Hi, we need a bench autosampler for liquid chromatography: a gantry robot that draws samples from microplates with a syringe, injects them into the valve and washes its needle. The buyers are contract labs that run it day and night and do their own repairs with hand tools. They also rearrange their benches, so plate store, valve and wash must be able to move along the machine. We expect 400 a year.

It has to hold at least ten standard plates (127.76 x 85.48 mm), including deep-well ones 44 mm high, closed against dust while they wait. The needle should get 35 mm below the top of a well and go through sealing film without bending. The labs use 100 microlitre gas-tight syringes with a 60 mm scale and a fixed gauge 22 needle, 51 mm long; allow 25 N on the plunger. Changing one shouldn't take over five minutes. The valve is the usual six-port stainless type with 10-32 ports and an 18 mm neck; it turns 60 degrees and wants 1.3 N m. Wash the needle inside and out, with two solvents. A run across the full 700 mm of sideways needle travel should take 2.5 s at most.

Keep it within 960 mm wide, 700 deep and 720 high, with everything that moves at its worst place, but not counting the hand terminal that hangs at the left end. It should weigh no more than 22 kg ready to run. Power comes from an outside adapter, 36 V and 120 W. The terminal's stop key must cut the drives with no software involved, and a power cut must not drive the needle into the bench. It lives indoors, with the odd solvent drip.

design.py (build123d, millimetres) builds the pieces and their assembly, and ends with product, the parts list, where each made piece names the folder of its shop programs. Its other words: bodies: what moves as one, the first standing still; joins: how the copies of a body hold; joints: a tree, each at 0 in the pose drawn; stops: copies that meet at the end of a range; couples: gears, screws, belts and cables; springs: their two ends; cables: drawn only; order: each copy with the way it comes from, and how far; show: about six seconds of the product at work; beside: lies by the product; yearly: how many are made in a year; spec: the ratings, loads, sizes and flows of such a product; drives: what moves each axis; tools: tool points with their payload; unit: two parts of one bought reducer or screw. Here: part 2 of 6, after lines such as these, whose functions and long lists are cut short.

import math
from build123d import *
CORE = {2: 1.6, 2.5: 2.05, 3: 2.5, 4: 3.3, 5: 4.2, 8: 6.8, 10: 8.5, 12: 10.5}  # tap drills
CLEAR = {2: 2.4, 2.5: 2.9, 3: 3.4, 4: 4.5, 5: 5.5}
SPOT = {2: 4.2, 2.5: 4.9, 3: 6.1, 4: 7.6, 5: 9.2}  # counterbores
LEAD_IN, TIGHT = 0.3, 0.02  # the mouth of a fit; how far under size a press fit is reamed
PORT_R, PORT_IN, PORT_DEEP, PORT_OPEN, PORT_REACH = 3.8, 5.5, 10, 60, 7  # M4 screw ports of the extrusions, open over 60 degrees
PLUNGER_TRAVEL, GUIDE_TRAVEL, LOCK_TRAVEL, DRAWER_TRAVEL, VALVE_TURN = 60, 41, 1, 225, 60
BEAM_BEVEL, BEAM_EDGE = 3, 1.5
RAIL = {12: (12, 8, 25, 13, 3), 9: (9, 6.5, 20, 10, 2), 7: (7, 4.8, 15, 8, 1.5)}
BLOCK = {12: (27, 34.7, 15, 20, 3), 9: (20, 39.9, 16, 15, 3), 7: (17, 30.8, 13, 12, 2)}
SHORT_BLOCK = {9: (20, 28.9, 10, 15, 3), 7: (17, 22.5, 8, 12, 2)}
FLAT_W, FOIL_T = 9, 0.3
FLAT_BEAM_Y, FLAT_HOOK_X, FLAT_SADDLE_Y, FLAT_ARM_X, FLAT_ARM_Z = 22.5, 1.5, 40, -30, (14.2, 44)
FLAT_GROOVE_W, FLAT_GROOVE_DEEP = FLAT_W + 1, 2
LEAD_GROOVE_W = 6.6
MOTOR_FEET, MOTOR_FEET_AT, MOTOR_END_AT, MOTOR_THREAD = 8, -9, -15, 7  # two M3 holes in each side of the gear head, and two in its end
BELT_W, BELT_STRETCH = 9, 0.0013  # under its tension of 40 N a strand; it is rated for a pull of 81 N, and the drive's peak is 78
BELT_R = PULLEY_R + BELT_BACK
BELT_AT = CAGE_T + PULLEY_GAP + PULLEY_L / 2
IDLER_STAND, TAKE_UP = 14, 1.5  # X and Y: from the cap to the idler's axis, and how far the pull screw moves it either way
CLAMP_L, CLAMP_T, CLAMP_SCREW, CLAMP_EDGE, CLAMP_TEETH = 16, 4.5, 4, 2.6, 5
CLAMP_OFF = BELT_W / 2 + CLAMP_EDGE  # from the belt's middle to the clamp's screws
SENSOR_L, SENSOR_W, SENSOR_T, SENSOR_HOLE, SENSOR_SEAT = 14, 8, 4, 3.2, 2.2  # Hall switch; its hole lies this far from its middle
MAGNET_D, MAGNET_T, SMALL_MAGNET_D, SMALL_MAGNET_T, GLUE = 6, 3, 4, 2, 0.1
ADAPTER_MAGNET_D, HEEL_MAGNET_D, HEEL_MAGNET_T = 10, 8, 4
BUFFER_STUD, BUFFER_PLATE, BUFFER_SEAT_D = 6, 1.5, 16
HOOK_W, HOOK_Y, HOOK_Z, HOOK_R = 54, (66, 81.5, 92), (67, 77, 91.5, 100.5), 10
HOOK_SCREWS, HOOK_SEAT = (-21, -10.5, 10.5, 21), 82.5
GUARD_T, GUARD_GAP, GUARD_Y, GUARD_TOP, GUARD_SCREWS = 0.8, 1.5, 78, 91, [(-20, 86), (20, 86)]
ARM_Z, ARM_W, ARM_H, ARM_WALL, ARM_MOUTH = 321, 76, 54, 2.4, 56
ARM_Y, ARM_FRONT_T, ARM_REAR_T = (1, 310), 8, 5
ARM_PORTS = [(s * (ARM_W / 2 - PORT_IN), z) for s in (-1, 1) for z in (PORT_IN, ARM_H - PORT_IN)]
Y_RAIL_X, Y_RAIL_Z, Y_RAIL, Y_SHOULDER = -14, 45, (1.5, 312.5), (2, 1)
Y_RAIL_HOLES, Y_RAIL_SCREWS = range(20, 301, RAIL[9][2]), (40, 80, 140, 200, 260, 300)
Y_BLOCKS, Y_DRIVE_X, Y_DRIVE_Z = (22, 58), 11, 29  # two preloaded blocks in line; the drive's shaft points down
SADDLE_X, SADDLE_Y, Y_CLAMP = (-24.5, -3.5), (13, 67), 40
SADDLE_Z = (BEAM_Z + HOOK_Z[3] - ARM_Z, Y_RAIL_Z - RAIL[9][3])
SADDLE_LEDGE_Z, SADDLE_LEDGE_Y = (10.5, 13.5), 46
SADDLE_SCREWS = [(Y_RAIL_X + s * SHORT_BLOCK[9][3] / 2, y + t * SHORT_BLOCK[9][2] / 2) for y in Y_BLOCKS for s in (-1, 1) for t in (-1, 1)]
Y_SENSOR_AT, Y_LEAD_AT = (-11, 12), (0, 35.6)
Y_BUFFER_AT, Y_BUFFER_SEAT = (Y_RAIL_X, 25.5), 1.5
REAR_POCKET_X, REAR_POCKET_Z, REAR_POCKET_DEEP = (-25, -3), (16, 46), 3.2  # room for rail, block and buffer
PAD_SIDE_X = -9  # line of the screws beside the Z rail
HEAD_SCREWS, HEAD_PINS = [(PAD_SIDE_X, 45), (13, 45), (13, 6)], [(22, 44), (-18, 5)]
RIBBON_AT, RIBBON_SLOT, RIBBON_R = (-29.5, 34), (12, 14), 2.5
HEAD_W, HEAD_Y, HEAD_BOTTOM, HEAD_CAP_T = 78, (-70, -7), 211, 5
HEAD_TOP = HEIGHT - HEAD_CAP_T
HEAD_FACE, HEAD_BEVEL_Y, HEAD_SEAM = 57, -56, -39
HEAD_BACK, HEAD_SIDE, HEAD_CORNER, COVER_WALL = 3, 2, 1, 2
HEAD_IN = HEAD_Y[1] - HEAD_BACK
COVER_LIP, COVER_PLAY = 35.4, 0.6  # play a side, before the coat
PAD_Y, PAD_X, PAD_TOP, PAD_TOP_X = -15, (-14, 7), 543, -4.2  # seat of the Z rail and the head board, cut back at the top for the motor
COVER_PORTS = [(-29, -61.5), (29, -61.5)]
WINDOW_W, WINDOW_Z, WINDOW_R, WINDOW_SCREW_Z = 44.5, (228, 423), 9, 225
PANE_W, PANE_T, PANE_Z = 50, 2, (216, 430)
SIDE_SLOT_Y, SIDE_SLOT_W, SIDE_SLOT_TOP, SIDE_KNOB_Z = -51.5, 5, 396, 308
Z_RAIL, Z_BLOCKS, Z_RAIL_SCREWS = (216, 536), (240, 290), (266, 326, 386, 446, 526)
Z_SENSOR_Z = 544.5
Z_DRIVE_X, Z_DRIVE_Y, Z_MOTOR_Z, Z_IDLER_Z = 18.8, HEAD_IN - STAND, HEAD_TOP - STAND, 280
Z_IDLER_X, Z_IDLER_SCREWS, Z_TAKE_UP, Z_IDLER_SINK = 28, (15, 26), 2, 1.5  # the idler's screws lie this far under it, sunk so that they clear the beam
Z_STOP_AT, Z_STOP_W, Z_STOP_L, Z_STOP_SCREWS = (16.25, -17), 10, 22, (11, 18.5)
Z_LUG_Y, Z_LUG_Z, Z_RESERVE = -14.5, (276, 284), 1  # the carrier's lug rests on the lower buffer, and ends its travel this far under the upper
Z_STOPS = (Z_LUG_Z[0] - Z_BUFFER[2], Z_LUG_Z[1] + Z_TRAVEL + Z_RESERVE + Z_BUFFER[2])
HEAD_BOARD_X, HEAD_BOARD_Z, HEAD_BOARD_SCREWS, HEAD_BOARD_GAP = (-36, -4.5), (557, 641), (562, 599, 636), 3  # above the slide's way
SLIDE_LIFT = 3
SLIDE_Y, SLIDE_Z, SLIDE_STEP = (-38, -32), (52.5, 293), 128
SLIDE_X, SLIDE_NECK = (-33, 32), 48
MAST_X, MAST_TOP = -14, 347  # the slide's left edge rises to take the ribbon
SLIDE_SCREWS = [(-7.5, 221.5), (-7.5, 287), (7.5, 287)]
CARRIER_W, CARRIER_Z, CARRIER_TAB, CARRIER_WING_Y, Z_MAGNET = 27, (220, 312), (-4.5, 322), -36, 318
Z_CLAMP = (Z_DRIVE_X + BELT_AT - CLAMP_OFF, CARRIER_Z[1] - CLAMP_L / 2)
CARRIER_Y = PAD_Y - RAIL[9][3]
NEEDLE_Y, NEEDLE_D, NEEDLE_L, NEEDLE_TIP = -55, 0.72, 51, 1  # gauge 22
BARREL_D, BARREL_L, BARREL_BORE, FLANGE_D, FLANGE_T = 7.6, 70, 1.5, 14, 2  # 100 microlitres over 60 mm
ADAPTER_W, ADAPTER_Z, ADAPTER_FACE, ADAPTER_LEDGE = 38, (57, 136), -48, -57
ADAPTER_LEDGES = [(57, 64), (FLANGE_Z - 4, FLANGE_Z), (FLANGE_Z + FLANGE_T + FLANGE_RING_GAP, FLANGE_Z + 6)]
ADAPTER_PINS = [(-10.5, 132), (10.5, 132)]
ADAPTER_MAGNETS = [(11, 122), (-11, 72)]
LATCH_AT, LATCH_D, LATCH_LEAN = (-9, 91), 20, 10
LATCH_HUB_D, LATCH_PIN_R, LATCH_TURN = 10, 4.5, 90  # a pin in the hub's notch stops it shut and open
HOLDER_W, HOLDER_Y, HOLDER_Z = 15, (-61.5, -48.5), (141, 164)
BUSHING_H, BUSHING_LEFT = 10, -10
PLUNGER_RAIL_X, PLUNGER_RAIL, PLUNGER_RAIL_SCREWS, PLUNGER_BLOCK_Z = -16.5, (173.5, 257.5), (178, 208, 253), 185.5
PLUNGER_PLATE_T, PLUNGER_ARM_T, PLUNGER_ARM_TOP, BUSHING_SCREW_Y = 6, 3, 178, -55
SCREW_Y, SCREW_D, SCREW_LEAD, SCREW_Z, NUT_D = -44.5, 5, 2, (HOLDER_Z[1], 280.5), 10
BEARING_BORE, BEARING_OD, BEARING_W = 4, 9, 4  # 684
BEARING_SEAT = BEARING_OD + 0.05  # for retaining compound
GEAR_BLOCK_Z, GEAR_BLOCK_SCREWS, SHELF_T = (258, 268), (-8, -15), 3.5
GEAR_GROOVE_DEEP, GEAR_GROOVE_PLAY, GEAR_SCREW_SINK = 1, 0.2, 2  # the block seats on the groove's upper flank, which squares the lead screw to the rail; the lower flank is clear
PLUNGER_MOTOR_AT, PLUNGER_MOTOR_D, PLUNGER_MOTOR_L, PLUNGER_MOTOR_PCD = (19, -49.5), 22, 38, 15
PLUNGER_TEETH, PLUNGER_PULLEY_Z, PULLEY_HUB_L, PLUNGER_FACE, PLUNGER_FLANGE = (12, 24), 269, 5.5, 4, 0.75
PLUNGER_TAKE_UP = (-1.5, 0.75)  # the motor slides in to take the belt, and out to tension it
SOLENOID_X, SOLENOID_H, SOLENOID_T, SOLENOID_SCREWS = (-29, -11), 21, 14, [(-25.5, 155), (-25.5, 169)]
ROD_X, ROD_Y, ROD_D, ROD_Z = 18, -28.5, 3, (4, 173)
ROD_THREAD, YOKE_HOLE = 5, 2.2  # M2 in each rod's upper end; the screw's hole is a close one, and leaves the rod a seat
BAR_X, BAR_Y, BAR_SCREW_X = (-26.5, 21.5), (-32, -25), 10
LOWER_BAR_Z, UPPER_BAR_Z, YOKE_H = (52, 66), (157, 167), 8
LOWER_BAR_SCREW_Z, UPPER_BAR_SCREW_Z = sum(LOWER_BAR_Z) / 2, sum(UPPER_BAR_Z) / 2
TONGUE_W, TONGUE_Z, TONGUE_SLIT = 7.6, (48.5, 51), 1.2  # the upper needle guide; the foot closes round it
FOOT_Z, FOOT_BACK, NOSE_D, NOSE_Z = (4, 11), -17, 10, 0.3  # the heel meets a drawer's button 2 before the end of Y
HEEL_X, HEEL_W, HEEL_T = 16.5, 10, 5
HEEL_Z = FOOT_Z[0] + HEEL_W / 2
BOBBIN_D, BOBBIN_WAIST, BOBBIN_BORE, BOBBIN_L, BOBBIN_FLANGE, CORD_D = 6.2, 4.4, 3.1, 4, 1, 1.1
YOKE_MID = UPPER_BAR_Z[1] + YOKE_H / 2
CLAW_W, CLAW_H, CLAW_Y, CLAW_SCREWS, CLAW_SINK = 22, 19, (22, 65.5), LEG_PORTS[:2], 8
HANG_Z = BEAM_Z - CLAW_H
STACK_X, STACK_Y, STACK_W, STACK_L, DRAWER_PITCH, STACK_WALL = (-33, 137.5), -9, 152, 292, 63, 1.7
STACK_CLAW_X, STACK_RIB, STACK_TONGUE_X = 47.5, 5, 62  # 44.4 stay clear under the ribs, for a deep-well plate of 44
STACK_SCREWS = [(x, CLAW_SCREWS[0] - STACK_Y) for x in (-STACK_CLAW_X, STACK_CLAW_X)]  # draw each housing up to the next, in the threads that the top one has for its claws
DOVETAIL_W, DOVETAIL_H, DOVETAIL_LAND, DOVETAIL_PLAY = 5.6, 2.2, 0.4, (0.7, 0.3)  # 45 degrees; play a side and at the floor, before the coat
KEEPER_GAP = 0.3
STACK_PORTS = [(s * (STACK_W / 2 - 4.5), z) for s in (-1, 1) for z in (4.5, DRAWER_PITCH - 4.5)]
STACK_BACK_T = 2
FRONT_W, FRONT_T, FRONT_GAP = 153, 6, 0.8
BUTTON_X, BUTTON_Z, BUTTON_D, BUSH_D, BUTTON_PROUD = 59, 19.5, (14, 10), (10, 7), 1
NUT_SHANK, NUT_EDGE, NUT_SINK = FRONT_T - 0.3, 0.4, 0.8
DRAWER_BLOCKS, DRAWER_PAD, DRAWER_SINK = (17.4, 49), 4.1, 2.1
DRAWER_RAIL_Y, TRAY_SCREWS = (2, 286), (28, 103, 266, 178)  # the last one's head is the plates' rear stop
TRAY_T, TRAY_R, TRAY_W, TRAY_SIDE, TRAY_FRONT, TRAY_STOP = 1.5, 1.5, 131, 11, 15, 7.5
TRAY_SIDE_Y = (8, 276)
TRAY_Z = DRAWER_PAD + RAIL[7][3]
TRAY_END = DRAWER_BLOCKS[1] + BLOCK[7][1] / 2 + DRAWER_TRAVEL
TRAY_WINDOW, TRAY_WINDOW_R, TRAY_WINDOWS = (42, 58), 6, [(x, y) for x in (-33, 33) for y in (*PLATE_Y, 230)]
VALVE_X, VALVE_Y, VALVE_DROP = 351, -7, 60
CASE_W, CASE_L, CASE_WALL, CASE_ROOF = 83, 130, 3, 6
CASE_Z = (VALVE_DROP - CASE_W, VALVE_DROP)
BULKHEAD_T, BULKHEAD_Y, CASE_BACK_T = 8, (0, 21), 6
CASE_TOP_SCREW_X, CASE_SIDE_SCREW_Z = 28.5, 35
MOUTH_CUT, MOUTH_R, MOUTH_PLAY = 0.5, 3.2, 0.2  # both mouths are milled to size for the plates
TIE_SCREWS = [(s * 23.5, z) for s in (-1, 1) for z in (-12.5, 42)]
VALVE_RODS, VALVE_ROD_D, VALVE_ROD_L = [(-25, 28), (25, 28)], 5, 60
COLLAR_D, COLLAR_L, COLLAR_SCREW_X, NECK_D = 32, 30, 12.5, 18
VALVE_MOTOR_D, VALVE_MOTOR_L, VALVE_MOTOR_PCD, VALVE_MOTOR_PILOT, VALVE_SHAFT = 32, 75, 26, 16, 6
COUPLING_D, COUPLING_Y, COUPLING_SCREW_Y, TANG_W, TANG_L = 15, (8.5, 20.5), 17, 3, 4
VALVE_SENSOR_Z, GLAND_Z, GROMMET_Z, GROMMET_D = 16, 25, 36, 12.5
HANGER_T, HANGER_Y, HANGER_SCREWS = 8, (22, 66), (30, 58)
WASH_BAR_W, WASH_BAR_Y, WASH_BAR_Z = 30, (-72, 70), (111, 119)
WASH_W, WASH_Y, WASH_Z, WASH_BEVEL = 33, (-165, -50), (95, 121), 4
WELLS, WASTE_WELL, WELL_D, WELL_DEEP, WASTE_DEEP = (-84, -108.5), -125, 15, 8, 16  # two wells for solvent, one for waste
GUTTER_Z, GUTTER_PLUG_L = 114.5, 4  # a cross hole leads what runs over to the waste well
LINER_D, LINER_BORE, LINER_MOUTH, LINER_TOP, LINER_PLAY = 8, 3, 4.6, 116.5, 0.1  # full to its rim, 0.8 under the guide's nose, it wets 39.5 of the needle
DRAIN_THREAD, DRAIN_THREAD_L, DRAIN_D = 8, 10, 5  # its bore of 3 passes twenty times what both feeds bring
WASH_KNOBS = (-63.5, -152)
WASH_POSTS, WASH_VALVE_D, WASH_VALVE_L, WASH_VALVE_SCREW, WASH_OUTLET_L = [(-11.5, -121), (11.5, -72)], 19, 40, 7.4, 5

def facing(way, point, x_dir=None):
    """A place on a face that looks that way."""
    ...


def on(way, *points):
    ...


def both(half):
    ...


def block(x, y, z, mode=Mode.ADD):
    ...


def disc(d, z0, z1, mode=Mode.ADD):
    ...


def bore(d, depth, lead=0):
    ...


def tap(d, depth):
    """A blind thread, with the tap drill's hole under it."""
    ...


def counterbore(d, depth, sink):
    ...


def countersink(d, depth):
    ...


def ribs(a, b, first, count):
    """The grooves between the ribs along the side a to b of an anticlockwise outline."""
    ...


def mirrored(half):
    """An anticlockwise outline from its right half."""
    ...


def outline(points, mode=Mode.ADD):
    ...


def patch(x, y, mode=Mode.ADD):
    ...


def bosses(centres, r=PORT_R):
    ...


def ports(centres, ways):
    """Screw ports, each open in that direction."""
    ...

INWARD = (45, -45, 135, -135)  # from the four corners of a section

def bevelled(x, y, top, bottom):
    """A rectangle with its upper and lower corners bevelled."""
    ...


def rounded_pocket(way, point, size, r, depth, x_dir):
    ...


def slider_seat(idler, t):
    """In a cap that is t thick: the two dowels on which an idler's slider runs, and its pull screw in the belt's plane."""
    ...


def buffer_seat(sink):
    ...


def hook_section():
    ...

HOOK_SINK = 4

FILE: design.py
def make_hook():
    """The bracket that leaves the slot and reaches over the beam to carry the arm."""
    with BuildPart() as hook:
        extrude(Plane.YZ * hook_section(), amount=HOOK_W / 2, both=True)
        with on("+Y", *[(x, HOOK_Y[2], sum(HOOK_Z[:2]) / 2) for x in HOOK_SCREWS]):
            counterbore(5, HOOK_Y[2] - HOOK_Y[0], HOOK_Y[2] - HOOK_SEAT)
        for x in HOOK_SCREWS:  # opens each counterbore through the round, where its wall would run out to a burr
            block((x - 2.5, x + 2.5), (HOOK_SEAT, HOOK_Y[2]), (HOOK_Z[0], sum(HOOK_Z[:2]) / 2), Mode.SUBTRACT)
        with on("+Y", *[(x, HOOK_Y[2], z) for x, z in GUARD_SCREWS]):
            tap(3, 7)
        with on("-Z", *[(x, y, HOOK_Z[2]) for x, y in SADDLE_SCREWS]):
            counterbore(3, HOOK_Z[3] - HOOK_Z[2], HOOK_SINK)
    return hook.part


def make_cable_guard():
    """Covers the flat cable on its way round the hook."""
    y, z, r = HOOK_Y[2] + GUARD_GAP, HOOK_Z[0] - GUARD_GAP, HOOK_R + GUARD_GAP
    with BuildPart() as guard:
        with BuildSketch(Plane.YZ) as side:
            outline([(GUARD_Y, z - GUARD_T), (y + GUARD_T, z - GUARD_T), (y + GUARD_T, GUARD_TOP), (y, GUARD_TOP), (y, z), (GUARD_Y, z)])
            fillet(side.vertices().filter_by(lambda v: math.dist((v.X, v.Y), (y + GUARD_T, z - GUARD_T)) < 0.01), r + GUARD_T)
            fillet(side.vertices().filter_by(lambda v: math.dist((v.X, v.Y), (y, z)) < 0.01), r)
        extrude(amount=HOOK_W / 2, both=True)
        with on("+Y", *[(x, y + GUARD_T, h) for x, h in GUARD_SCREWS]):
            bore(CLEAR[3], GUARD_T)
    return guard.part


Y_CLAMP_AT = (Y_DRIVE_X - BELT_R, Y_CLAMP, Y_DRIVE_Z - BELT_AT - CLAMP_OFF)


def make_saddle():
    """Stands on the hook inside the arm and carries the Y blocks and buffers; the belt is clamped to the pad on its side"""
    (left, right), (front, rear), (low, high), (seat, _, screws) = SADDLE_X, SADDLE_Y, SADDLE_Z, Y_CLAMP_AT
    with BuildPart() as saddle:
        block(SADDLE_X, SADDLE_Y, SADDLE_Z)
        block((FLAT_ARM_X - FLAT_W / 2, left), (SADDLE_LEDGE_Y, rear), SADDLE_LEDGE_Z)  # the flat cable is taped on this ledge
        block((right, seat), [Y_CLAMP + s for s in both(CLAMP_L / 2)], (low + FLAT_GROOVE_DEEP, screws + CLAMP_EDGE + BELT_W))
        roots = [(left, SADDLE_LEDGE_Y), *[(right, Y_CLAMP + s) for s in both(CLAMP_L / 2)]]
        fillet(saddle.edges().filter_by(Axis.Z).filter_by(lambda edge: any(math.dist((edge.center().X, edge.center().Y), root) < 0.01 for root in roots)), 3.2)
        block(SADDLE_X, [FLAT_SADDLE_Y + s for s in both(FLAT_GROOVE_W / 2)], (low, low + FLAT_GROOVE_DEEP), Mode.SUBTRACT)  # holds the flat cable on the hook
        with on("+Z", *[(x, y, high) for x, y in SADDLE_SCREWS]):
            bore(CLEAR[3], high - low)
        with on("+X", *[(seat, Y_CLAMP + s, screws) for s in both(CLAMP_SCREW)]):
            tap(2.5, 6.5)
        for way, y in (("-Y", front), ("+Y", rear)):
            with on(way, (Y_BUFFER_AT[0], y, Y_BUFFER_AT[1])):
                buffer_seat(Y_BUFFER_SEAT)
        with on("-Y", (Y_SENSOR_AT[0] - SENSOR_HOLE, front, Y_SENSOR_AT[1])):
            bore(MAGNET_D + GLUE, MAGNET_T)
    return saddle.part


# ======== arm ========
Y_SEAT_X = [Y_RAIL_X + s for s in both(RAIL[9][0] / 2)]


def arm_section():
    half, inner = ARM_W / 2, ARM_W / 2 - ARM_WALL
    with BuildSketch() as section:
        outline(mirrored([(half - BEAM_EDGE, 0), *ribs((half, BEAM_EDGE), (half, ARM_H - BEAM_BEVEL), 2.5, 16), *ribs((half - BEAM_BEVEL, ARM_H), (0, ARM_H), 3.5, 11)[:-1]]))
        outline(bevelled(both(inner), (ARM_WALL, ARM_H - ARM_WALL), 2, 1), Mode.SUBTRACT)
        patch(both(ARM_MOUTH / 2), (0, ARM_WALL), Mode.SUBTRACT)
        patch((Y_SEAT_X[0] - Y_SHOULDER[0], Y_SEAT_X[1]), (Y_RAIL_Z - Y_SHOULDER[1], ARM_H - ARM_WALL))  # the rail's seat
        bosses(ARM_PORTS)
        ports(ARM_PORTS, INWARD)
    return section.sketch


def make_arm():
    with BuildPart() as arm:
        extrude(Plane.XZ.offset(-ARM_Y[1]) * arm_section(), amount=ARM_Y[1] - ARM_Y[0])
        block(Y_SEAT_X, ARM_Y, (Y_RAIL_Z - Y_SHOULDER[1], Y_RAIL_Z), Mode.SUBTRACT)  # seat and shoulder are milled
        with on("-Z", *[(Y_RAIL_X, y, Y_RAIL_Z) for y in Y_RAIL_SCREWS]):
            tap(3, 5.8)
        for way, y in zip(("-Y", "+Y"), ARM_Y):
            with on(way, *[(x, y, z) for x, z in ARM_PORTS]):
                bore(4, PORT_DEEP)
    return arm.part


def make_arm_front_cap():
    """Carries the head; its inner face lies on y = 0."""
    t = ARM_FRONT_T
    with BuildPart() as cap:
        with BuildSketch(Plane.XZ):
            outline(bevelled(both(ARM_W / 2), (0, ARM_H), BEAM_BEVEL, BEAM_EDGE))
        extrude(amount=t)
        with on("-Y", *[(x, -t, z) for x, z in ARM_PORTS]):
            counterbore(4, t, 4.4)
        slider_seat(facing("-Z", (Y_DRIVE_X, IDLER_STAND, Y_DRIVE_Z), "+Y"), t)
        with on("-Y", *[(x, -t, z) for x, z in HEAD_SCREWS]):
            bore(4, t)
        with on("-Y", *[(x, -t, z) for x, z in HEAD_PINS]):
            bore(3 - TIGHT, t, LEAD_IN)
        rounded_pocket("-Y", (RIBBON_AT[0], -t, RIBBON_AT[1]), RIBBON_SLOT, RIBBON_R, t, "+X")
        with on("+Y", (Y_SENSOR_AT[0] + SENSOR_HOLE, 0, Y_SENSOR_AT[1])):
            bore(3, t)
        left, right = RIBBON_AT[0], Y_LEAD_AT[0] + 2  # way of the motor's lead
        rounded_pocket("+Y", ((left + right) / 2, 0, Y_LEAD_AT[1] + 0.4), (right - left, LEAD_GROOVE_W), 3.2, SENSOR_T, "+X")
    return cap.part


def make_arm_rear_cap():
    """Its inner face lies on y = 0; the hook passes under it."""
    t = ARM_REAR_T
    with BuildPart() as cap:
        with BuildSketch(Plane.XZ):
            outline(bevelled(both(ARM_W / 2), (0, ARM_H), BEAM_BEVEL, BEAM_EDGE))
            RectangleRounded(ARM_MOUTH, 2 * (SADDLE_Z[0] + 2.5), 3.2, mode=Mode.SUBTRACT)
        extrude(amount=-t)
        with on("+Y", *[(x, t, z) for x, z in ARM_PORTS]):
            bore(CLEAR[4], t)
        with on("+Y", *[(Y_DRIVE_X + s, t, Y_DRIVE_Z - MOTOR_END_AT) for s in both(MOTOR_FEET)]):
            countersink(3, t)
        rounded_pocket("-Y", (sum(REAR_POCKET_X) / 2, 0, sum(REAR_POCKET_Z) / 2), [b - a for a, b in (REAR_POCKET_X, REAR_POCKET_Z)], 3.2, REAR_POCKET_DEEP, "+X")
    return cap.part


# ======== head ========
def head_section():
    half, rear, inner = HEAD_W / 2, HEAD_Y[1], HEAD_W / 2 - HEAD_SIDE
    hook, neck = half - COVER_WALL - COVER_PLAY, COVER_LIP - COVER_PLAY
    tongue = [(inner, HEAD_SEAM + 2), (33.5, HEAD_SEAM + 2), (33.5, HEAD_SEAM - 6), (hook, HEAD_SEAM - 6), (hook, HEAD_SEAM - 4.5), (neck, HEAD_SEAM - 4.5), (neck, HEAD_SEAM), (half, HEAD_SEAM)]  # the cover slides down on it
    with BuildSketch() as section:
        outline(mirrored([(inner - HEAD_CORNER, HEAD_IN), (inner, HEAD_IN - HEAD_CORNER), *tongue, *ribs((half, HEAD_SEAM + 9), (half, rear - BEAM_BEVEL), 2.5, 6), (half - BEAM_BEVEL, rear)]))
        patch(PAD_X, (PAD_Y, HEAD_IN))
    return section.sketch


Z_STOP_HOLES = [(Z_STOP_AT[0], z + way * s) for z, way in zip(Z_STOPS, (-1, 1)) for s in Z_STOP_SCREWS]


def make_head_housing():
    rear = HEAD_Y[1]
    with BuildPart() as housing:
        extrude(Plane.XY.offset(HEAD_BOTTOM) * head_section(), amount=HEAD_TOP - HEAD_BOTTOM)
        with BuildSketch(Plane.XZ.offset(-HEAD_IN)) as room:
            patch((PAD_TOP_X, PAD_X[1] + 1), (PAD_TOP, HEAD_TOP))
            fillet(room.vertices().group_by(Axis.X)[0].sort_by(Axis.Y)[0], 6.2)
        extrude(amount=HEAD_IN - PAD_Y, mode=Mode.SUBTRACT)
        with on("-Y", *[(0, PAD_Y, z) for z in Z_RAIL_SCREWS], *[(PAD_SIDE_X, PAD_Y, z) for z in (Z_SENSOR_Z + SENSOR_HOLE, *HEAD_BOARD_SCREWS)]):
            tap(3, 5.8)
        with on("+Y", *[(Z_DRIVE_X + MOTOR_FEET_AT, rear, Z_MOTOR_Z + s) for s in both(MOTOR_FEET)], *[(x, rear, z) for x, z in Z_STOP_HOLES]):
            countersink(3, HEAD_BACK)
        for width, depth in ((CLEAR[3], HEAD_BACK), (SPOT[3], Z_IDLER_SINK)):  # the idler slides in these to tension the belt
            with BuildSketch(Plane.XZ.offset(-rear)):
                with Locations(*[(Z_IDLER_X, Z_IDLER_Z - s) for s in Z_IDLER_SCREWS]):
                    SlotCenterToCenter(2 * Z_TAKE_UP, width, rotation=90)
            extrude(amount=depth, mode=Mode.SUBTRACT)
        with on("+Y", *[(Z_CLAMP[0], rear, Z_CLAMP[1] + s) for s in both(CLAMP_SCREW)]):  # the belt clamp's screws go in through these
            bore(SPOT[2.5], HEAD_BACK)
        with on("+Y", (Y_DRIVE_X, rear, ARM_Z + Y_DRIVE_Z - BELT_AT)):  # takes the head of the Y belt's pull screw
            bore(SPOT[3], HEAD_BACK)
        with on("-Y", *[(x, PAD_Y, ARM_Z + z) for x, z in HEAD_SCREWS]):
            bore(CLEAR[4], rear - PAD_Y)
        with on("-Y", (PAD_SIDE_X, PAD_Y, ARM_Z + HEAD_SCREWS[0][1])):
            bore(SPOT[4], HEAD_IN - PAD_Y)
        with on("+Y", *[(x, rear, ARM_Z + z) for x, z in HEAD_PINS]):
            bore(3.1, HEAD_BACK, LEAD_IN)
        rounded_pocket("+Y", (RIBBON_AT[0], rear, ARM_Z + RIBBON_AT[1]), RIBBON_SLOT, RIBBON_R, HEAD_BACK, "+X")
    return housing.part


def make_z_stop():
    """Carries a buffer of the slide on its end, z = 0; the head's back wall lies to +y"""
    wall = HEAD_IN - Z_STOP_AT[1]
    with BuildPart() as stop:
        block(both(Z_STOP_W / 2), (-Z_STOP_W / 2, wall), (-Z_STOP_L, 0))
        tap(4, BUFFER_STUD + 1.1)
        with on("+Y", *[(0, wall, -z) for z in Z_STOP_SCREWS]):
            tap(3, 6)
    return stop.part


def cover_section():
    half, front, face = HEAD_W / 2, HEAD_Y[0], HEAD_FACE / 2
    inner, seam, pane = front + COVER_WALL, HEAD_SEAM - 0.3, PANE_W / 2 + 0.3
    guide = [(30, inner + 4), (pane - 2, inner + 4), (pane - 2, inner + PANE_T + 0.3), (pane, inner + PANE_T + 0.3), (pane, inner)]  # holds the pane
    with BuildSketch() as section:
        outline(mirrored([*ribs((0, front), (face, front), 1.5, 9)[1:], *ribs((half, HEAD_BEVEL_Y), (half, seam), 9, 3), (COVER_LIP, seam), (COVER_LIP, HEAD_SEAM - 3.8), (half - COVER_WALL, HEAD_SEAM - 3.8),
                          (half - COVER_WALL, HEAD_BEVEL_Y + 0.7), *guide]))
        bosses(COVER_PORTS, 3.4)
        ports(COVER_PORTS, INWARD[::2])
    return section.sketch


def make_head_cover():
    front = HEAD_Y[0]
    with BuildPart() as cover:
        extrude(Plane.XY.offset(HEAD_BOTTOM) * cover_section(), amount=HEAD_TOP - HEAD_BOTTOM)
        rounded_pocket("-Y", (0, front, sum(WINDOW_Z) / 2), (WINDOW_W, WINDOW_Z[1] - WINDOW_Z[0]), WINDOW_R, COVER_WALL, "+X")
        with BuildSketch(Plane.YZ.offset(-HEAD_W / 2)):  # slot for a gas line
            with Locations((SIDE_SLOT_Y, HEAD_BOTTOM)):
                SlotOverall(2 * (SIDE_SLOT_TOP - HEAD_BOTTOM), SIDE_SLOT_W, rotation=90)
        extrude(amount=COVER_WALL, mode=Mode.SUBTRACT)
        with on("-Y", (0, front, WINDOW_SCREW_Z)):
            bore(CLEAR[3], COVER_WALL)
        with on("+Z", *[(x, y, HEAD_TOP) for x, y in COVER_PORTS]):
            bore(4, PORT_DEEP)
    return cover.part


HEAD_CAP_TIE = (Z_DRIVE_X + MOTOR_END_AT, Z_DRIVE_Y - MOTOR_FEET)


def make_head_cap():
    half, (front, rear) = HEAD_W / 2, HEAD_Y
    with BuildPart() as cap:
        with BuildSketch():
            outline(mirrored([(HEAD_FACE / 2, front), (half, HEAD_BEVEL_Y), (half, rear - BEAM_BEVEL), (half - BEAM_BEVEL, rear)]))
        extrude(amount=HEAD_CAP_T)
        chamfer(cap.faces().sort_by(Axis.Z)[-1].edges(), 0.8)
        with on("+Z", *[(x, y, HEAD_CAP_T) for x, y in COVER_PORTS]):
            countersink(4, HEAD_CAP_T)
        with on("+Z", (*HEAD_CAP_TIE, HEAD_CAP_T)):
            countersink(3, HEAD_CAP_T)
    return cap.part


def make_pane():
    with BuildPart() as pane:
        with BuildSketch():
            with Locations((0, sum(PANE_Z) / 2)):
                RectangleRounded(PANE_W, PANE_Z[1] - PANE_Z[0], 3)
            with Locations((0, WINDOW_SCREW_Z)):
                Circle(CLEAR[3] / 2, mode=Mode.SUBTRACT)
        extrude(amount=PANE_T)
    return pane.part


# ======== syringe slide ========
Z_BLOCK_SCREWS = [(s * BLOCK[9][3] / 2, z + t * BLOCK[9][2] / 2) for z in Z_BLOCKS for s in (-1, 1) for t in (-1, 1)]
CARRIER_SINK = 3.5


def make_z_carrier():
    """Joins the Z blocks, the belt and the slide; its lug runs between the two buffers"""
    half, (low, high), (tab, top), wing = CARRIER_W / 2, CARRIER_Z, CARRIER_TAB, SLIDE_Z[1] + SLIDE_LIFT
    outer, seat, lug = Z_CLAMP[0] + CLAMP_EDGE + BELT_W, Z_DRIVE_Y - BELT_R, [Z_STOP_AT[0] + s for s in both(Z_STOP_W / 2)]
    corners = [(half, Z_LUG_Z[0]), (lug[1], wing), (tab, high)]
    with BuildPart() as carrier:
        with BuildSketch(Plane.XZ.offset(-CARRIER_Y)) as shape:
            outline([(-half, low), (half, low), corners[0], (lug[1], Z_LUG_Z[0]), corners[1], (outer, wing), (outer, high), corners[2], (tab, top), (-half, top)])
            fillet(shape.vertices().filter_by(lambda v: (v.X, v.Y) in corners), 3.2)
        extrude(amount=CARRIER_Y - SLIDE_Y[1])
        block((lug[0], outer), (CARRIER_WING_Y, SLIDE_Y[1]), (wing, high))
        block(lug, (CARRIER_Y, Z_LUG_Y), Z_LUG_Z)
        with BuildSketch(Plane.XZ.offset(-CARRIER_Y)) as room:  # for belt and clamp
            patch((Z_CLAMP[0] - CLAMP_EDGE - 0.5, outer), (Z_LUG_Z[1] + 4, high))
            fillet(room.vertices().group_by(Axis.X)[0].sort_by(Axis.Y)[0], 3.2)
        extrude(amount=CARRIER_Y - seat, mode=Mode.SUBTRACT)
        with on("-Y", *[(x, SLIDE_Y[1], z) for x, z in Z_BLOCK_SCREWS]):
            counterbore(3, CARRIER_Y - SLIDE_Y[1], CARRIER_SINK)
        with on("-Y", *[(x, SLIDE_Y[1], z + SLIDE_LIFT) for x, z in SLIDE_SCREWS]):
            bore(4, CARRIER_Y - SLIDE_Y[1])
        with on("+Y", *[(Z_CLAMP[0], seat, Z_CLAMP[1] + s) for s in both(CLAMP_SCREW)]):
            bore(2.5, seat - CARRIER_WING_Y)
        with on("+Y", (PAD_SIDE_X, CARRIER_Y, Z_MAGNET)):
            bore(MAGNET_D + GLUE, MAGNET_T)
    return carrier.part

def make_slide():
    (front, rear), (low, high), (left, right), neck = SLIDE_Y, SLIDE_Z, SLIDE_X, SLIDE_NECK / 2
    t = rear - front
    with BuildPart() as slide:
        with BuildSketch(Plane.XZ.offset(-rear)) as shape:
            outline([(-neck, low), (neck, low), (neck, SLIDE_STEP), (right, SLIDE_STEP), (right, high), (MAST_X, high), (MAST_X, MAST_TOP), (left, MAST_TOP), (left, SLIDE_STEP), (-neck, SLIDE_STEP)])
            fillet(shape.vertices().filter_by(lambda v: (abs(v.X), v.Y) in ((neck, SLIDE_STEP), (-MAST_X, high))), 3.5)
        extrude(amount=t)
        rounded_pocket("-Y", (0, front, PLUNGER_PULLEY_Z + 8.25), (20, 7.5), 3.2, 3.5, "+X")
        block(SLIDE_X, (front, front + GEAR_GROOVE_DEEP), (GEAR_BLOCK_Z[0] - GEAR_GROOVE_PLAY, GEAR_BLOCK_Z[1]), Mode.SUBTRACT)
        with on("+Y", *[(x, rear, GEAR_BLOCK_SCREW_Z) for x in GEAR_BLOCK_SCREWS]):  # their play lets the lead screw find its place in the nut
            counterbore(3, t, GEAR_SCREW_SINK)
        with on("-Y", *[(x, front, z) for x, z in SLIDE_SCREWS]):
            countersink(4, t)
        with on("+Y", *[(x, rear, z) for x, z in SOLENOID_SCREWS], *[(PLUNGER_RAIL_X, rear, z) for z in PLUNGER_RAIL_SCREWS]):
            countersink(3, t)
        with on("-Y", *[(x, front, z) for x in both(BAR_SCREW_X) for z in (LOWER_BAR_SCREW_Z, UPPER_BAR_SCREW_Z)]):
            bore(3, t)
        with on("-Y", (-ROD_X, front, UPPER_BAR_SCREW_Z)):
            bore(3.2, t)
        with on("-Y", *[(x, front, z) for x, z in ADAPTER_PINS]):
            bore(3.1, t, LEAD_IN)
        with on("-Y", *[(x, front, z) for x, z in ADAPTER_MAGNETS]):
            bore(ADAPTER_MAGNET_D + GLUE, MAGNET_T)
    return slide.part


GEAR_BLOCK_SCREW_Z = sum(GEAR_BLOCK_Z) / 2
PLUNGER_MOTOR_SCREWS = [(PLUNGER_MOTOR_AT[0], PLUNGER_MOTOR_AT[1] + s) for s in both(PLUNGER_MOTOR_PCD / 2)]


def make_gear_block():
    """Holds the lead screw's bearings, and the plunger motor in slots; its rear edge lies in the slide's groove"""
    (low, high), rear, (mx, my), (slack, tight) = GEAR_BLOCK_Z, SLIDE_Y[0] + GEAR_GROOVE_DEEP, PLUNGER_MOTOR_AT, PLUNGER_TAKE_UP
    side, end = mx + slack - PLUNGER_MOTOR_D / 2, mx + 10.5
    with BuildPart() as gear:
        block((-19, side), (-53, rear), GEAR_BLOCK_Z)
        with BuildSketch(Plane.XY.offset(high)):
            outline([(0, rear), (0, -53), (side, -53), (mx - 4, my - 10.5), (mx + 4, my - 10.5), (end, my - 3), (end, rear)])
        extrude(amount=-SHELF_T)
        with on("+Z", (0, SCREW_Y, high)):
            bore(BEARING_SEAT, 2 * BEARING_W, LEAD_IN)
            bore(7.6, high - low)
        with BuildSketch(Plane.XY.offset(high)):
            for width, places in ((7.1, [PLUNGER_MOTOR_AT]), (CLEAR[2], PLUNGER_MOTOR_SCREWS)):
                with Locations(*[(x + (slack + tight) / 2, y) for x, y in places]):
                    SlotCenterToCenter(tight - slack, width)
        extrude(amount=-SHELF_T, mode=Mode.SUBTRACT)
        with on("+Y", *[(x, rear, GEAR_BLOCK_SCREW_Z) for x in GEAR_BLOCK_SCREWS]):
            tap(3, 8)
    return gear.part


def make_bushing():
    """Carries the lead screw's nut and the plunger holder; the needle's axis is z."""
    rear = SLIDE_Y[0] - NEEDLE_Y
    with BuildPart() as bushing:
        with BuildSketch():
            patch(both(HOLDER_W / 2), (HOLDER_Y[0] - NEEDLE_Y, rear - 0.3))
            patch((BUSHING_LEFT, 0), (HOLDER_Y[1] - NEEDLE_Y, rear - 0.3))  # thread length for the set screw, and a shoulder for the carriage
        extrude(amount=BUSHING_H)
        with on("+Z", (0, SCREW_Y - NEEDLE_Y, BUSHING_H)):
            bore(NUT_D, BUSHING_H)
        with on("-X", (BUSHING_LEFT, SCREW_Y - NEEDLE_Y, BUSHING_H / 2)):  # the nut screws in, and a set screw locks it
            bore(2.5, -BUSHING_LEFT)
        with on("+Z", (0, 0, BUSHING_H)):
            bore(CLEAR[3], BUSHING_H)
        with on("-X", (-HOLDER_W / 2, BUSHING_SCREW_Y - NEEDLE_Y, BUSHING_H / 2)):
            bore(3, HOLDER_W / 2)
    return bushing.part


PLUNGER_BLOCK_SCREWS = [(PLUNGER_RAIL_X + s * SHORT_BLOCK[7][3] / 2, PLUNGER_BLOCK_Z + t * SHORT_BLOCK[7][2] / 2) for s in (-1, 1) for t in (-1, 1)]
PLUNGER_PLATE_Y = (SLIDE_Y[0] - RAIL[7][3] - PLUNGER_PLATE_T, SLIDE_Y[0] - RAIL[7][3])
BUSHING_SCREW_AT = (-HOLDER_W / 2 - PLUNGER_ARM_T, BUSHING_SCREW_Y, HOLDER_Z[1] + BUSHING_H / 2)


def make_plunger_carriage():
    """Ties the bushing to its rail block, which takes the plunger's moment off the lead screw"""
    (width, length, *_), right, top = SHORT_BLOCK[7], -HOLDER_W / 2, HOLDER_Z[1] + BUSHING_H
    with BuildPart() as carriage:
        block((PLUNGER_RAIL_X - width / 2, right), PLUNGER_PLATE_Y, (top, PLUNGER_BLOCK_Z + length / 2))
        block((right - 2 * PLUNGER_ARM_T, right), (HOLDER_Y[0], PLUNGER_PLATE_Y[0]), (top, PLUNGER_ARM_TOP))
        block((right - PLUNGER_ARM_T, right), HOLDER_Y, (HOLDER_Z[1], top))
        with on("-Y", *[(x, PLUNGER_PLATE_Y[0], z) for x, z in PLUNGER_BLOCK_SCREWS]):
            bore(CLEAR[2], PLUNGER_PLATE_T)
        with on("-X", BUSHING_SCREW_AT):
            countersink(3, PLUNGER_ARM_T)
    return carriage.part


STEM_D, STEM_L = 5, 8  # the stem of the plunger's button


def make_plunger_holder():
    """The needle's axis is z."""
    height = HOLDER_Z[1] - HOLDER_Z[0]
    with BuildPart() as holder:
        block(both(HOLDER_W / 2), [y - NEEDLE_Y for y in HOLDER_Y], (0, height))
        with on("+Z", (0, 0, height)):
            tap(3, 7)
        with on("-Z", (0, 0, 0)):
            bore(STEM_D + 0.1, STEM_L + 1, LEAD_IN)
        with on("+X", (HOLDER_W / 2, 0, STEM_L / 2)):
            bore(3, HOLDER_W / 2)
    return holder.part


LATCH_PIN = (LATCH_AT[0] - LATCH_PIN_R, LATCH_AT[1])


def make_adapter():
    (low, high), rear = ADAPTER_Z, SLIDE_Y[0]
    with BuildPart() as adapter:
        block(both(ADAPTER_W / 2), (ADAPTER_FACE, rear), ADAPTER_Z)
        for z in ADAPTER_LEDGES:
            block(both(ADAPTER_W / 2), (ADAPTER_LEDGE, ADAPTER_FACE), z)
        with BuildSketch(Plane.XY.offset(low)):  # bed of the barrel
            with Locations((0, NEEDLE_Y - 5)):
                SlotCenterToCenter(10, BARREL_D + 0.4, rotation=90)
        extrude(amount=high - low, mode=Mode.SUBTRACT)
        with on("-Y", (LATCH_AT[0], ADAPTER_FACE, LATCH_AT[1])):
            bore(3, rear - ADAPTER_FACE)
        with on("+Y", *[(x, rear, z) for x, z in (*ADAPTER_PINS, LATCH_PIN)]):  # the dowels stand 2 proud
            bore(3 - TIGHT, rear - ADAPTER_FACE, LEAD_IN)
        with on("+Y", *[(x, rear, z) for x, z in ADAPTER_MAGNETS]):
            bore(ADAPTER_MAGNET_D + GLUE, MAGNET_T)
    return adapter.part


LATCH_HUB = ADAPTER_FACE - NEEDLE_Y + BARREL_D / 2
LATCH_T, LATCH_FIN, LATCH_SEAT = 2.2, 2.5, 11
RING_BORE, RING_CORD, RING_GAP, RING_POCKET = 3, 2, 1.55, 7.8


def make_latch():
    """Turns over the barrel and keeps it in its bed; its hub stands on z = 0."""
    top = LATCH_HUB + LATCH_T
    with BuildPart() as latch:
        disc(LATCH_HUB_D, 0, LATCH_HUB)
        with BuildSketch():
            with BuildLine(mode=Mode.PRIVATE) as notch:
                CenterArc((0, 0), LATCH_PIN_R, 181 - LATCH_TURN, LATCH_TURN - 2)
            SlotArc(notch.edge(), 3.2)
        extrude(amount=2.4, mode=Mode.SUBTRACT)
        disc(LATCH_D, LATCH_HUB, top)
        block(both(LATCH_D / 2), both(1.5), (top, top + LATCH_FIN))
        with BuildSketch(Plane.XY.offset(top)):
            Circle(LATCH_D)
            Circle(LATCH_D / 2, mode=Mode.SUBTRACT)
        extrude(amount=LATCH_FIN, mode=Mode.SUBTRACT)
        block(both(LATCH_D / 2), (-LATCH_D / 2, -4.8), (0, top), Mode.SUBTRACT)  # lets the barrel out after a quarter turn
        with on("+Z", (0, 0, top + LATCH_FIN)):
            bore(CLEAR[3], top + LATCH_FIN)
            bore(RING_POCKET, top + LATCH_FIN - LATCH_SEAT)  # an O-ring under the screw's head keeps it where it is turned
    return latch.part


# ======== needle guide ========
ROD_HOLE, ROD_GUIDES = ROD_D + 0.1, (3.1, 3.3)  # in the bars the left hole guides, and the right one leaves room for the acetal to grow


def rod_guides(low, high):
    for x, d in zip(both(ROD_X), ROD_GUIDES):
        with on("-Z", (x, ROD_Y, low)):
            bore(d, high - low, LEAD_IN)


def make_lower_bar():
    """Guides the rods; its tongue is the upper needle guide, slit so that the syringe comes out forward."""
    (low, high), half, root = LOWER_BAR_Z, TONGUE_W / 2, BAR_SCREW_X
    with BuildPart() as bar:
        block(BAR_X, BAR_Y, LOWER_BAR_Z)
        block(both(root), BAR_Y, (TONGUE_Z[0], low))
        with BuildSketch(Plane.XY.offset(TONGUE_Z[0])) as tongue:
            outline(mirrored([(half, NEEDLE_Y - 3), (half, NEEDLE_Y + 11), (root, BAR_Y[0] - 2), (root, BAR_Y[0])]))
            fillet(tongue.vertices().filter_by(lambda v: abs(v.Y - NEEDLE_Y - 11) < 0.01), 6)
            with Locations((0, NEEDLE_Y - 3)):
                SlotCenterToCenter(6, TONGUE_SLIT, rotation=90, mode=Mode.SUBTRACT)
        extrude(amount=TONGUE_Z[1] - TONGUE_Z[0])
        rod_guides(low, high)
        with on("+Y", *[(x, BAR_Y[1], LOWER_BAR_SCREW_Z) for x in both(BAR_SCREW_X)]):
            countersink(3, BAR_Y[1] - BAR_Y[0])
        with on("-X", (BAR_X[0], ROD_Y, LOWER_BAR_SCREW_Z)):
            bore(3, -BAR_X[0] - ROD_X)
    return bar.part


def make_upper_bar():
    """Guides the rods; the solenoid's pin locks the left one against it"""
    low, high = UPPER_BAR_Z
    with BuildPart() as bar:
        block(both(BAR_X[1]), BAR_Y, UPPER_BAR_Z)
        rod_guides(low, high)
        with on("+Y", *[(x, BAR_Y[1], UPPER_BAR_SCREW_Z) for x in both(BAR_SCREW_X)]):
            countersink(3, BAR_Y[1] - BAR_Y[0])
        with on("-Y", (-ROD_X, BAR_Y[0], UPPER_BAR_SCREW_Z)):
            bore(2.8, ROD_Y - BAR_Y[0])
    return bar.part


def make_yoke():
    """Ties the rods' upper ends, takes the cord's pull and carries the sensor's magnet"""
    low = UPPER_BAR_Z[1]
    with BuildPart() as yoke:
        block(BAR_X, (BAR_Y[0] + 0.4, BAR_Y[1] - 0.4), (low, low + YOKE_H))
        with on("-Z", *[(x, ROD_Y, low) for x in both(ROD_X)]):
            bore(ROD_HOLE, ROD_Z[1] - low, LEAD_IN)
            bore(YOKE_HOLE, YOKE_H)  # a screw draws each rod to its socket's floor, and holds it when the guide snaps back
        with on("-X", (BAR_X[0], ROD_Y, YOKE_MID)):
            bore(3, -BAR_X[0] - ROD_X)
        with on("+Y", (-BAR_SCREW_X, BAR_Y[1] - 0.4, YOKE_MID)):
            bore(SMALL_MAGNET_D + GLUE, SMALL_MAGNET_T)
    return yoke.part


def make_guide_foot():
    """Lands on the sample and guides the needle; the magnet in its heel pulls the drawers."""
    (low, high), outer, inner = FOOT_Z, HEEL_X + HEEL_W / 2, HEEL_X - HEEL_W / 2
    with BuildPart() as foot:
        with BuildSketch(Plane.XY.offset(low)) as shape:
            outline(mirrored([(4, NEEDLE_Y - 5.5), (outer, ROD_Y - 3.5), (outer, FOOT_BACK), (inner, FOOT_BACK), (inner, ROD_Y - 6.5), (0, NEEDLE_Y + 3)]))
            fillet(shape.vertices().filter_by(lambda v: abs(v.X) < 0.01), 3.2)
            fillet(shape.vertices().filter_by(lambda v: abs(abs(v.X) - inner) < 0.01 and v.Y < ROD_Y), 10)
            patch((inner, outer), (BAR_Y[1], FOOT_BACK), Mode.SUBTRACT)  # the right leg ends behind its rod, and so passes the slide's lower stop
        extrude(amount=high - low)
        with Locations((-HEEL_X, 0)):
            block(both(HEEL_W / 2), (FOOT_BACK - HEEL_T, FOOT_BACK), (low, low + HEEL_W))
        with Locations((0, NEEDLE_Y)):
            disc(NOSE_D, NOSE_Z, low)
        floor = TONGUE_Z[0] - GUIDE_TRAVEL
        block(both(TONGUE_W / 2 + 0.5), (NEEDLE_Y - NOSE_D, ROD_Y), (floor, high), Mode.SUBTRACT)  # takes the tongue, so that the needle reaches the floor of a deep well
        with on("+Z", (0, NEEDLE_Y, floor)):
            bore(1.8, floor - low, 1.1)
            bore(1, floor)
        with on("+Z", *[(x, ROD_Y, high) for x in both(ROD_X)]):
            bore(ROD_D - TIGHT, high - low, LEAD_IN)
        with on("+Y", (-HEEL_X, FOOT_BACK, HEEL_Z)):
            bore(HEEL_MAGNET_D + GLUE, HEEL_MAGNET_T)
    return foot.part


def make_bobbin():
    with BuildPart() as bobbin:
        disc(BOBBIN_D, 0, BOBBIN_L)
        disc(BOBBIN_D, BOBBIN_FLANGE, BOBBIN_L - BOBBIN_FLANGE, Mode.SUBTRACT)
        disc(BOBBIN_WAIST, 0, BOBBIN_L)
        disc(BOBBIN_BORE, 0, BOBBIN_L, Mode.SUBTRACT)
    return bobbin.part


# ======== drawer stacks ========
def dovetail(x, z, side=0, floor=0):
    """Outline of a tongue that hangs from that point, or with play of its groove."""
    neck, deep = DOVETAIL_W / 2 + side, DOVETAIL_H + floor
    flank = [(neck, 0), (neck, DOVETAIL_LAND), (neck + deep - 2 * DOVETAIL_LAND, deep - DOVETAIL_LAND), (neck + deep - 2 * DOVETAIL_LAND, deep)]
    return [(x - w, z - h) for w, h in flank] + [(x + w, z - h) for w, h in flank[::-1]]


def housing_section():
    half, h, x, edge = STACK_W / 2, DRAWER_PITCH, STACK_TONGUE_X, 1.5
    tongue, groove = dovetail(x, 0), dovetail(x, h, *DOVETAIL_PLAY)[::-1]  # each slides into the housing below
    inner, roof = half - STACK_WALL, h - STACK_WALL
    with BuildSketch() as section:
        outline(mirrored([*tongue, (half - edge, 0), *ribs((half, edge), (half, h - edge), 3, 19), *ribs((half - edge, h), groove[0], 3, 2)[:-1], *groove, *ribs((STACK_CLAW_X - 11, h), (0, h), 2, 12)[:-1]]))
        outline(mirrored([(11, DRAWER_PAD), (12.5, STACK_WALL), (inner, STACK_WALL), (inner, roof - 2.5), (STACK_CLAW_X + 5, roof - 2.5), (STACK_CLAW_X + 4, h - STACK_RIB), (STACK_CLAW_X - 4, h - STACK_RIB), (STACK_CLAW_X - 6, roof)]), Mode.SUBTRACT)
        for px, pz in STACK_PORTS:
            patch((px - 3.4, px + 3.4), (pz - 3.4, pz + 3.4))
        ports(STACK_PORTS, INWARD)
    return section.sketch


DRAWER_BLOCK_SCREWS = [(s * BLOCK[7][3] / 2, y + t * BLOCK[7][2] / 2) for y in DRAWER_BLOCKS for s in (-1, 1) for t in (-1, 1)]
STACK_BACK_SCREWS, KEEPER = [STACK_PORTS[1], STACK_PORTS[2]], STACK_PORTS[3]


def make_drawer_housing():
    with BuildPart() as housing:
        extrude(Plane.XZ.offset(-STACK_L) * housing_section(), amount=STACK_L)
        with on("+Z", *[(x, y - STACK_Y, DRAWER_PITCH) for x in both(STACK_CLAW_X) for y in CLAW_SCREWS]):
            bore(4, STACK_RIB)
        with on("-Z", *[(x, y, 0) for x, y in DRAWER_BLOCK_SCREWS]):
            counterbore(2, DRAWER_PAD, DRAWER_SINK)
        with on("-Z", *[(x, y, 0) for x, y in STACK_SCREWS]):
            bore(CLEAR[4], STACK_WALL)
        with on("+Y", *[(x, STACK_L, z) for x, z in STACK_BACK_SCREWS]):
            bore(4, PORT_DEEP)
        with on("-Y", (KEEPER[0], 0, KEEPER[1])):
            bore(SMALL_MAGNET_D + GLUE, SMALL_MAGNET_T + KEEPER_GAP)
    return housing.part


def make_stack_back():
    """Ties the rear ends of the three housings of a stack together"""
    with BuildPart() as back:
        with BuildSketch():
            with Locations((0, 1.5 * DRAWER_PITCH)):
                RectangleRounded(STACK_W, 3 * DRAWER_PITCH, 2)
            with Locations(*[(x, z + k * DRAWER_PITCH) for x, z in STACK_BACK_SCREWS for k in range(3)]):
                Circle(CLEAR[4] / 2, mode=Mode.SUBTRACT)
        extrude(amount=STACK_BACK_T)
    return back.part


def make_drawer_front():
    with BuildPart() as front:
        with BuildSketch(Plane.XZ):
            with Locations((0, DRAWER_PITCH / 2)):
                RectangleRounded(FRONT_W, DRAWER_PITCH - FRONT_GAP, 2.5)
        extrude(amount=FRONT_T)
        chamfer(front.faces().sort_by(Axis.Y)[0].edges(), 0.8)
        for x, (_, shank) in zip(both(BUTTON_X), (BUTTON_D, BUSH_D)):
            with on("-Y", (x, -FRONT_T, BUTTON_Z)):
                bore(shank + 0.2, FRONT_T, LEAD_IN)
        with on("+Y", (KEEPER[0], 0, KEEPER[1])):  # magnetic catch, about 4 N
            bore(MAGNET_D + GLUE, MAGNET_T)
    return front.part


def make_tray():
    """Takes two microplates crosswise; its rear lip is the drawer's stop"""
    t, r, half, floor = TRAY_T, TRAY_R, TRAY_W / 2, TRAY_Z + TRAY_T

    def flange(length, height):
        """A flange that bends up from the edge x = 0 of a floor whose underside is z = 0."""
        with BuildPart() as bent:
            with BuildSketch(Plane.XZ):
                with Locations((0, t + r)):
                    Circle(r + t)
                    Circle(r, mode=Mode.SUBTRACT)
                patch((0, r + t), (0, r + t), Mode.INTERSECT)
                patch((r, r + t), (r + t, height))
            extrude(amount=length / 2, both=True)
        return bent.part

    with BuildPart() as tray:
        block(both(half - r), (t + r, TRAY_END - r), (TRAY_Z, floor))
        with Locations(*[Location((s * (half - r), sum(TRAY_SIDE_Y) / 2, TRAY_Z), 90 - 90 * s) for s in (-1, 1)]):
            add(flange(TRAY_SIDE_Y[1] - TRAY_SIDE_Y[0], TRAY_SIDE))
        with Locations(Location((0, t + r, TRAY_Z), -90)):
            add(flange(TRAY_W - 2 * r, TRAY_FRONT))
        with Locations(Location(Plane((0, TRAY_END - r, floor), x_dir=(0, 1, 0), z_dir=(0, 0, -1)))):
            add(flange(TRAY_W - 2 * r, TRAY_STOP + t))
        with on("+Z", *[(0, y, floor) for y in TRAY_SCREWS]):
            bore(CLEAR[3], t)
        with on("-Y", *[(x, 0, BUTTON_Z) for x in both(BUTTON_X)]):
            bore(CLEAR[3], t)
        for x, y in TRAY_WINDOWS:
            rounded_pocket("+Z", (x, y, floor), TRAY_WINDOW, TRAY_WINDOW_R, t, "+X")
    return tray.part


def drawer_nut(head, shank):
    """Holds the front to the tray; its head bears on z = 0."""
    with BuildPart() as nut:
        disc(head, 0, BUTTON_PROUD)
        disc(shank, -NUT_SHANK, 0)
        chamfer(nut.edges().filter_by(GeomType.CIRCLE).group_by(Axis.Z)[-1] + nut.edges().filter_by(GeomType.CIRCLE).group_by(Axis.Z)[0], NUT_EDGE)
        with on("+Z", (0, 0, BUTTON_PROUD)):
            bore(3, FRONT_T + BUTTON_PROUD, NUT_SINK)
    return nut.part


def make_drawer_button():
    """The needle guide's magnet pulls the drawer by it."""
    return drawer_nut(*BUTTON_D)


def make_drawer_bush():
    """The point at which the drawer's place is taught."""
    return drawer_nut(*BUSH_D)


# ======== valve drive ========
CASE_IN = (CASE_W / 2 - CASE_WALL, (CASE_Z[0] + CASE_WALL, CASE_Z[1] - CASE_ROOF))
CASE_SCREW_Y = [y + BULKHEAD_T / 2 for y in BULKHEAD_Y]
CASE_BACK_SCREW_Y = CASE_L - CASE_BACK_T / 2


def case_opening(grow, r):
    half, (low, high) = CASE_IN
    with BuildSketch() as opening:
        with Locations((0, (low + high) / 2)):
            RectangleRounded(2 * (half + grow), high - low + 2 * grow, r)
    return opening.sketch


def case_section():
    with BuildSketch() as section:
        patch(both(CASE_W / 2), CASE_Z)
        fillet(section.vertices(), 1.2)
        add(case_opening(0, MOUTH_R - MOUTH_CUT), mode=Mode.SUBTRACT)
    return section.sketch


MOUTH_DEEP = (BULKHEAD_Y[1] + BULKHEAD_T, CASE_BACK_T)


def make_valve_case():
    with BuildPart() as case:
        extrude(Plane.XZ.offset(-CASE_L) * case_section(), amount=CASE_L)
        extrude(Plane.XZ * case_opening(MOUTH_CUT, MOUTH_R), amount=-MOUTH_DEEP[0], mode=Mode.SUBTRACT)
        extrude(Plane.XZ.offset(-CASE_L) * case_opening(MOUTH_CUT, MOUTH_R), amount=MOUTH_DEEP[1], mode=Mode.SUBTRACT)
        with on("+Z", *[(x, y, CASE_Z[1]) for x in both(CASE_TOP_SCREW_X) for y in CASE_SCREW_Y]):
            countersink(3, CASE_ROOF)
        with on("+Z", *[(0, y - VALVE_Y, CASE_Z[1]) for y in CLAW_SCREWS]):
            bore(4, CASE_ROOF)
        for way, x in zip(("-X", "+X"), both(CASE_W / 2)):
            with on(way, *[(x, y, CASE_SIDE_SCREW_Z) for y in (*CASE_SCREW_Y, CASE_BACK_SCREW_Y)]):
                countersink(3, CASE_WALL)
    return case.part


def bulkhead(t, top_screws):
    """A plate that slides into the case; its front lies on y = 0."""
    half, high = CASE_IN[0] + MOUTH_CUT - MOUTH_PLAY, CASE_IN[1][1] + MOUTH_CUT
    with BuildPart() as plate:
        extrude(Plane.XZ * Pos(0, MOUTH_PLAY) * case_opening(MOUTH_CUT - MOUTH_PLAY, MOUTH_R), amount=-t)
        for way, x in zip(("-X", "+X"), both(half)):
            with on(way, (x, t / 2, CASE_SIDE_SCREW_Z)):
                tap(3, 6.5)
        if top_screws:
            with on("+Z", *[(x, t / 2, high) for x in both(CASE_TOP_SCREW_X)]):
                tap(3, 7.5)
    return plate.part


def make_valve_front():
    t = BULKHEAD_T
    with BuildPart() as plate:
        add(bulkhead(t, True))
        with on("-Y", (0, 0, 0)):
            bore(NECK_D + 0.1, t, 0.5)
        with on("-Y", *[(x, 0, z) for x, z in TIE_SCREWS]):
            countersink(3, t)
        with on("-Y", *[(x, 0, z) for x, z in VALVE_RODS]):
            bore(VALVE_ROD_D - TIGHT, t, LEAD_IN)
        with on("+Y", *[(x, t, 0) for x in both(COLLAR_SCREW_X)]):
            counterbore(2.5, t, 2.7)
    return plate.part


VALVE_MOTOR_SCREWS = [(s * VALVE_MOTOR_PCD / 8**0.5, t * VALVE_MOTOR_PCD / 8**0.5) for s in (-1, 1) for t in (-1, 1)]


def make_valve_bulkhead():
    """Carries the valve's motor"""
    t = BULKHEAD_T
    with BuildPart() as plate:
        add(bulkhead(t, True))
        with on("+Y", (0, t, 0)):
            bore(VALVE_MOTOR_PILOT, t, 0.5)
        with on("-Y", *[(x, 0, z) for x, z in VALVE_MOTOR_SCREWS]):
            countersink(3, t)
        with on("-Y", *[(x, 0, z) for x, z in (*TIE_SCREWS, (0, VALVE_SENSOR_Z + SENSOR_HOLE))]):
            bore(3, t)
        with on("-Y", (0, 0, GROMMET_Z)):  # way of the sensor's lead
            bore(GROMMET_D, t, 0.5)
    return plate.part


def make_valve_back():
    with BuildPart() as plate:
        add(bulkhead(CASE_BACK_T, False))
        with on("+Y", (0, CASE_BACK_T, GLAND_Z)):
            bore(12, CASE_BACK_T)
    return plate.part


def make_valve_collar():
    """Stands on the front plate at z = 0 and grips the valve's neck."""
    with BuildPart() as collar:
        disc(COLLAR_D, 0, COLLAR_L)
        chamfer(collar.edges().filter_by(GeomType.CIRCLE).sort_by(Axis.Z)[-1], 0.5)
        with on("+Z", (0, 0, COLLAR_L)):
            bore(NECK_D + 0.1, COLLAR_L, 0.5)
        with on("-Z", *[(x, 0, 0) for x in both(COLLAR_SCREW_X)]):
            tap(2.5, 5.5)
        with on("-Y", (0, -COLLAR_D / 2, COLLAR_L / 2)):
            bore(4, COLLAR_D / 2)
    return collar.part


COUPLING_L = COUPLING_Y[1] - COUPLING_Y[0]
COUPLING_DEEP = COUPLING_L - TANG_L + 0.5


def make_valve_coupling():
    """Sits on the motor's shaft; its slot takes the valve's tang"""
    z = COUPLING_Y[1] - COUPLING_SCREW_Y
    with BuildPart() as coupling:
        disc(COUPLING_D, 0, COUPLING_L)
        with on("-Z", (0, 0, 0)):
            bore(VALVE_SHAFT + 0.03, COUPLING_DEEP, LEAD_IN)
        block(both(TANG_W / 2 + 0.1), both(COUPLING_D), (COUPLING_L - TANG_L, COUPLING_L), Mode.SUBTRACT)
        with on("+X", (COUPLING_D / 2, 0, z)):
            bore(4, COUPLING_D / 2)
        with on("+Y", (0, COUPLING_D / 2, z)):
            bore(SMALL_MAGNET_D + GLUE, SMALL_MAGNET_T + 0.4)
    return coupling.part


# ======== wash station ========
def make_wash_hanger():
    with BuildPart() as hanger:
        block(both(HANGER_T / 2), HANGER_Y, (WASH_BAR_Z[1], HANG_Z))
        with on("+Z", *[(0, y, HANG_Z) for y in CLAW_SCREWS]):
            tap(4, 10.5)
        with on("-Z", *[(0, y, WASH_BAR_Z[1]) for y in HANGER_SCREWS]):
            tap(4, 9.5)
    return hanger.part


def make_wash_bar():
    t = WASH_BAR_Z[1] - WASH_BAR_Z[0]
    with BuildPart() as bar:
        block(both(WASH_BAR_W / 2), WASH_BAR_Y, WASH_BAR_Z)
        with on("-Z", *[(0, y, WASH_BAR_Z[0]) for y in HANGER_SCREWS]):
            countersink(4, t)
        with on("-Z", (0, WASH_KNOBS[0], WASH_BAR_Z[0])):
            bore(CLEAR[4], t)
    return bar.part


GUTTER_END, GUTTER_THREAD = WASTE_WELL + WELL_D / 2 - 2, WASH_BAR_Y[0] - WELLS[0] - WELL_D / 2 + 1


def make_wash_block():
    """A liner stands in each solvent well; what runs over its rim flows through the cross hole into the waste well."""
    (front, rear), (low, high) = WASH_Y, WASH_Z
    with BuildPart() as wash:
        with BuildSketch(Plane.XY.offset(low)):
            outline(bevelled(both(WASH_W / 2), WASH_Y, WASH_BEVEL, WASH_BEVEL))
        extrude(amount=high - low)
        block(both(WASH_W), (WASH_BAR_Y[0], rear), (WASH_BAR_Z[0], high), Mode.SUBTRACT)  # the bar's end locates the block
        chamfer(wash.faces().sort_by(Axis.Z)[-1].edges(), 1.5)
        with on("+Z", *[(0, y, high) for y in WELLS]):
            bore(WELL_D, WELL_DEEP)
        with on("-Z", *[(0, y, low) for y in WELLS]):
            bore(LINER_D + LINER_PLAY, high - low, 0.5)
        with on("+Z", (0, WASTE_WELL, high)):
            bore(WELL_D, WASTE_DEEP)
            bore(DRAIN_THREAD, high - low)
        with on("+Y", (0, WASH_BAR_Y[0], GUTTER_Z)):  # drilled from the step, and plugged there
            bore(CORE[5], WASH_BAR_Y[0] - GUTTER_END)
            bore(5, GUTTER_THREAD)
        with on("+Z", (0, WASH_KNOBS[0], WASH_BAR_Z[0])):
            bore(4, WASH_BAR_Z[0] - low)
        with on("+Z", (0, WASH_KNOBS[1], high)):
            tap(4, 12)
        with on("-Z", *[(x, y, low) for x, y in WASH_POSTS]):
            tap(3, 7)
    return wash.part
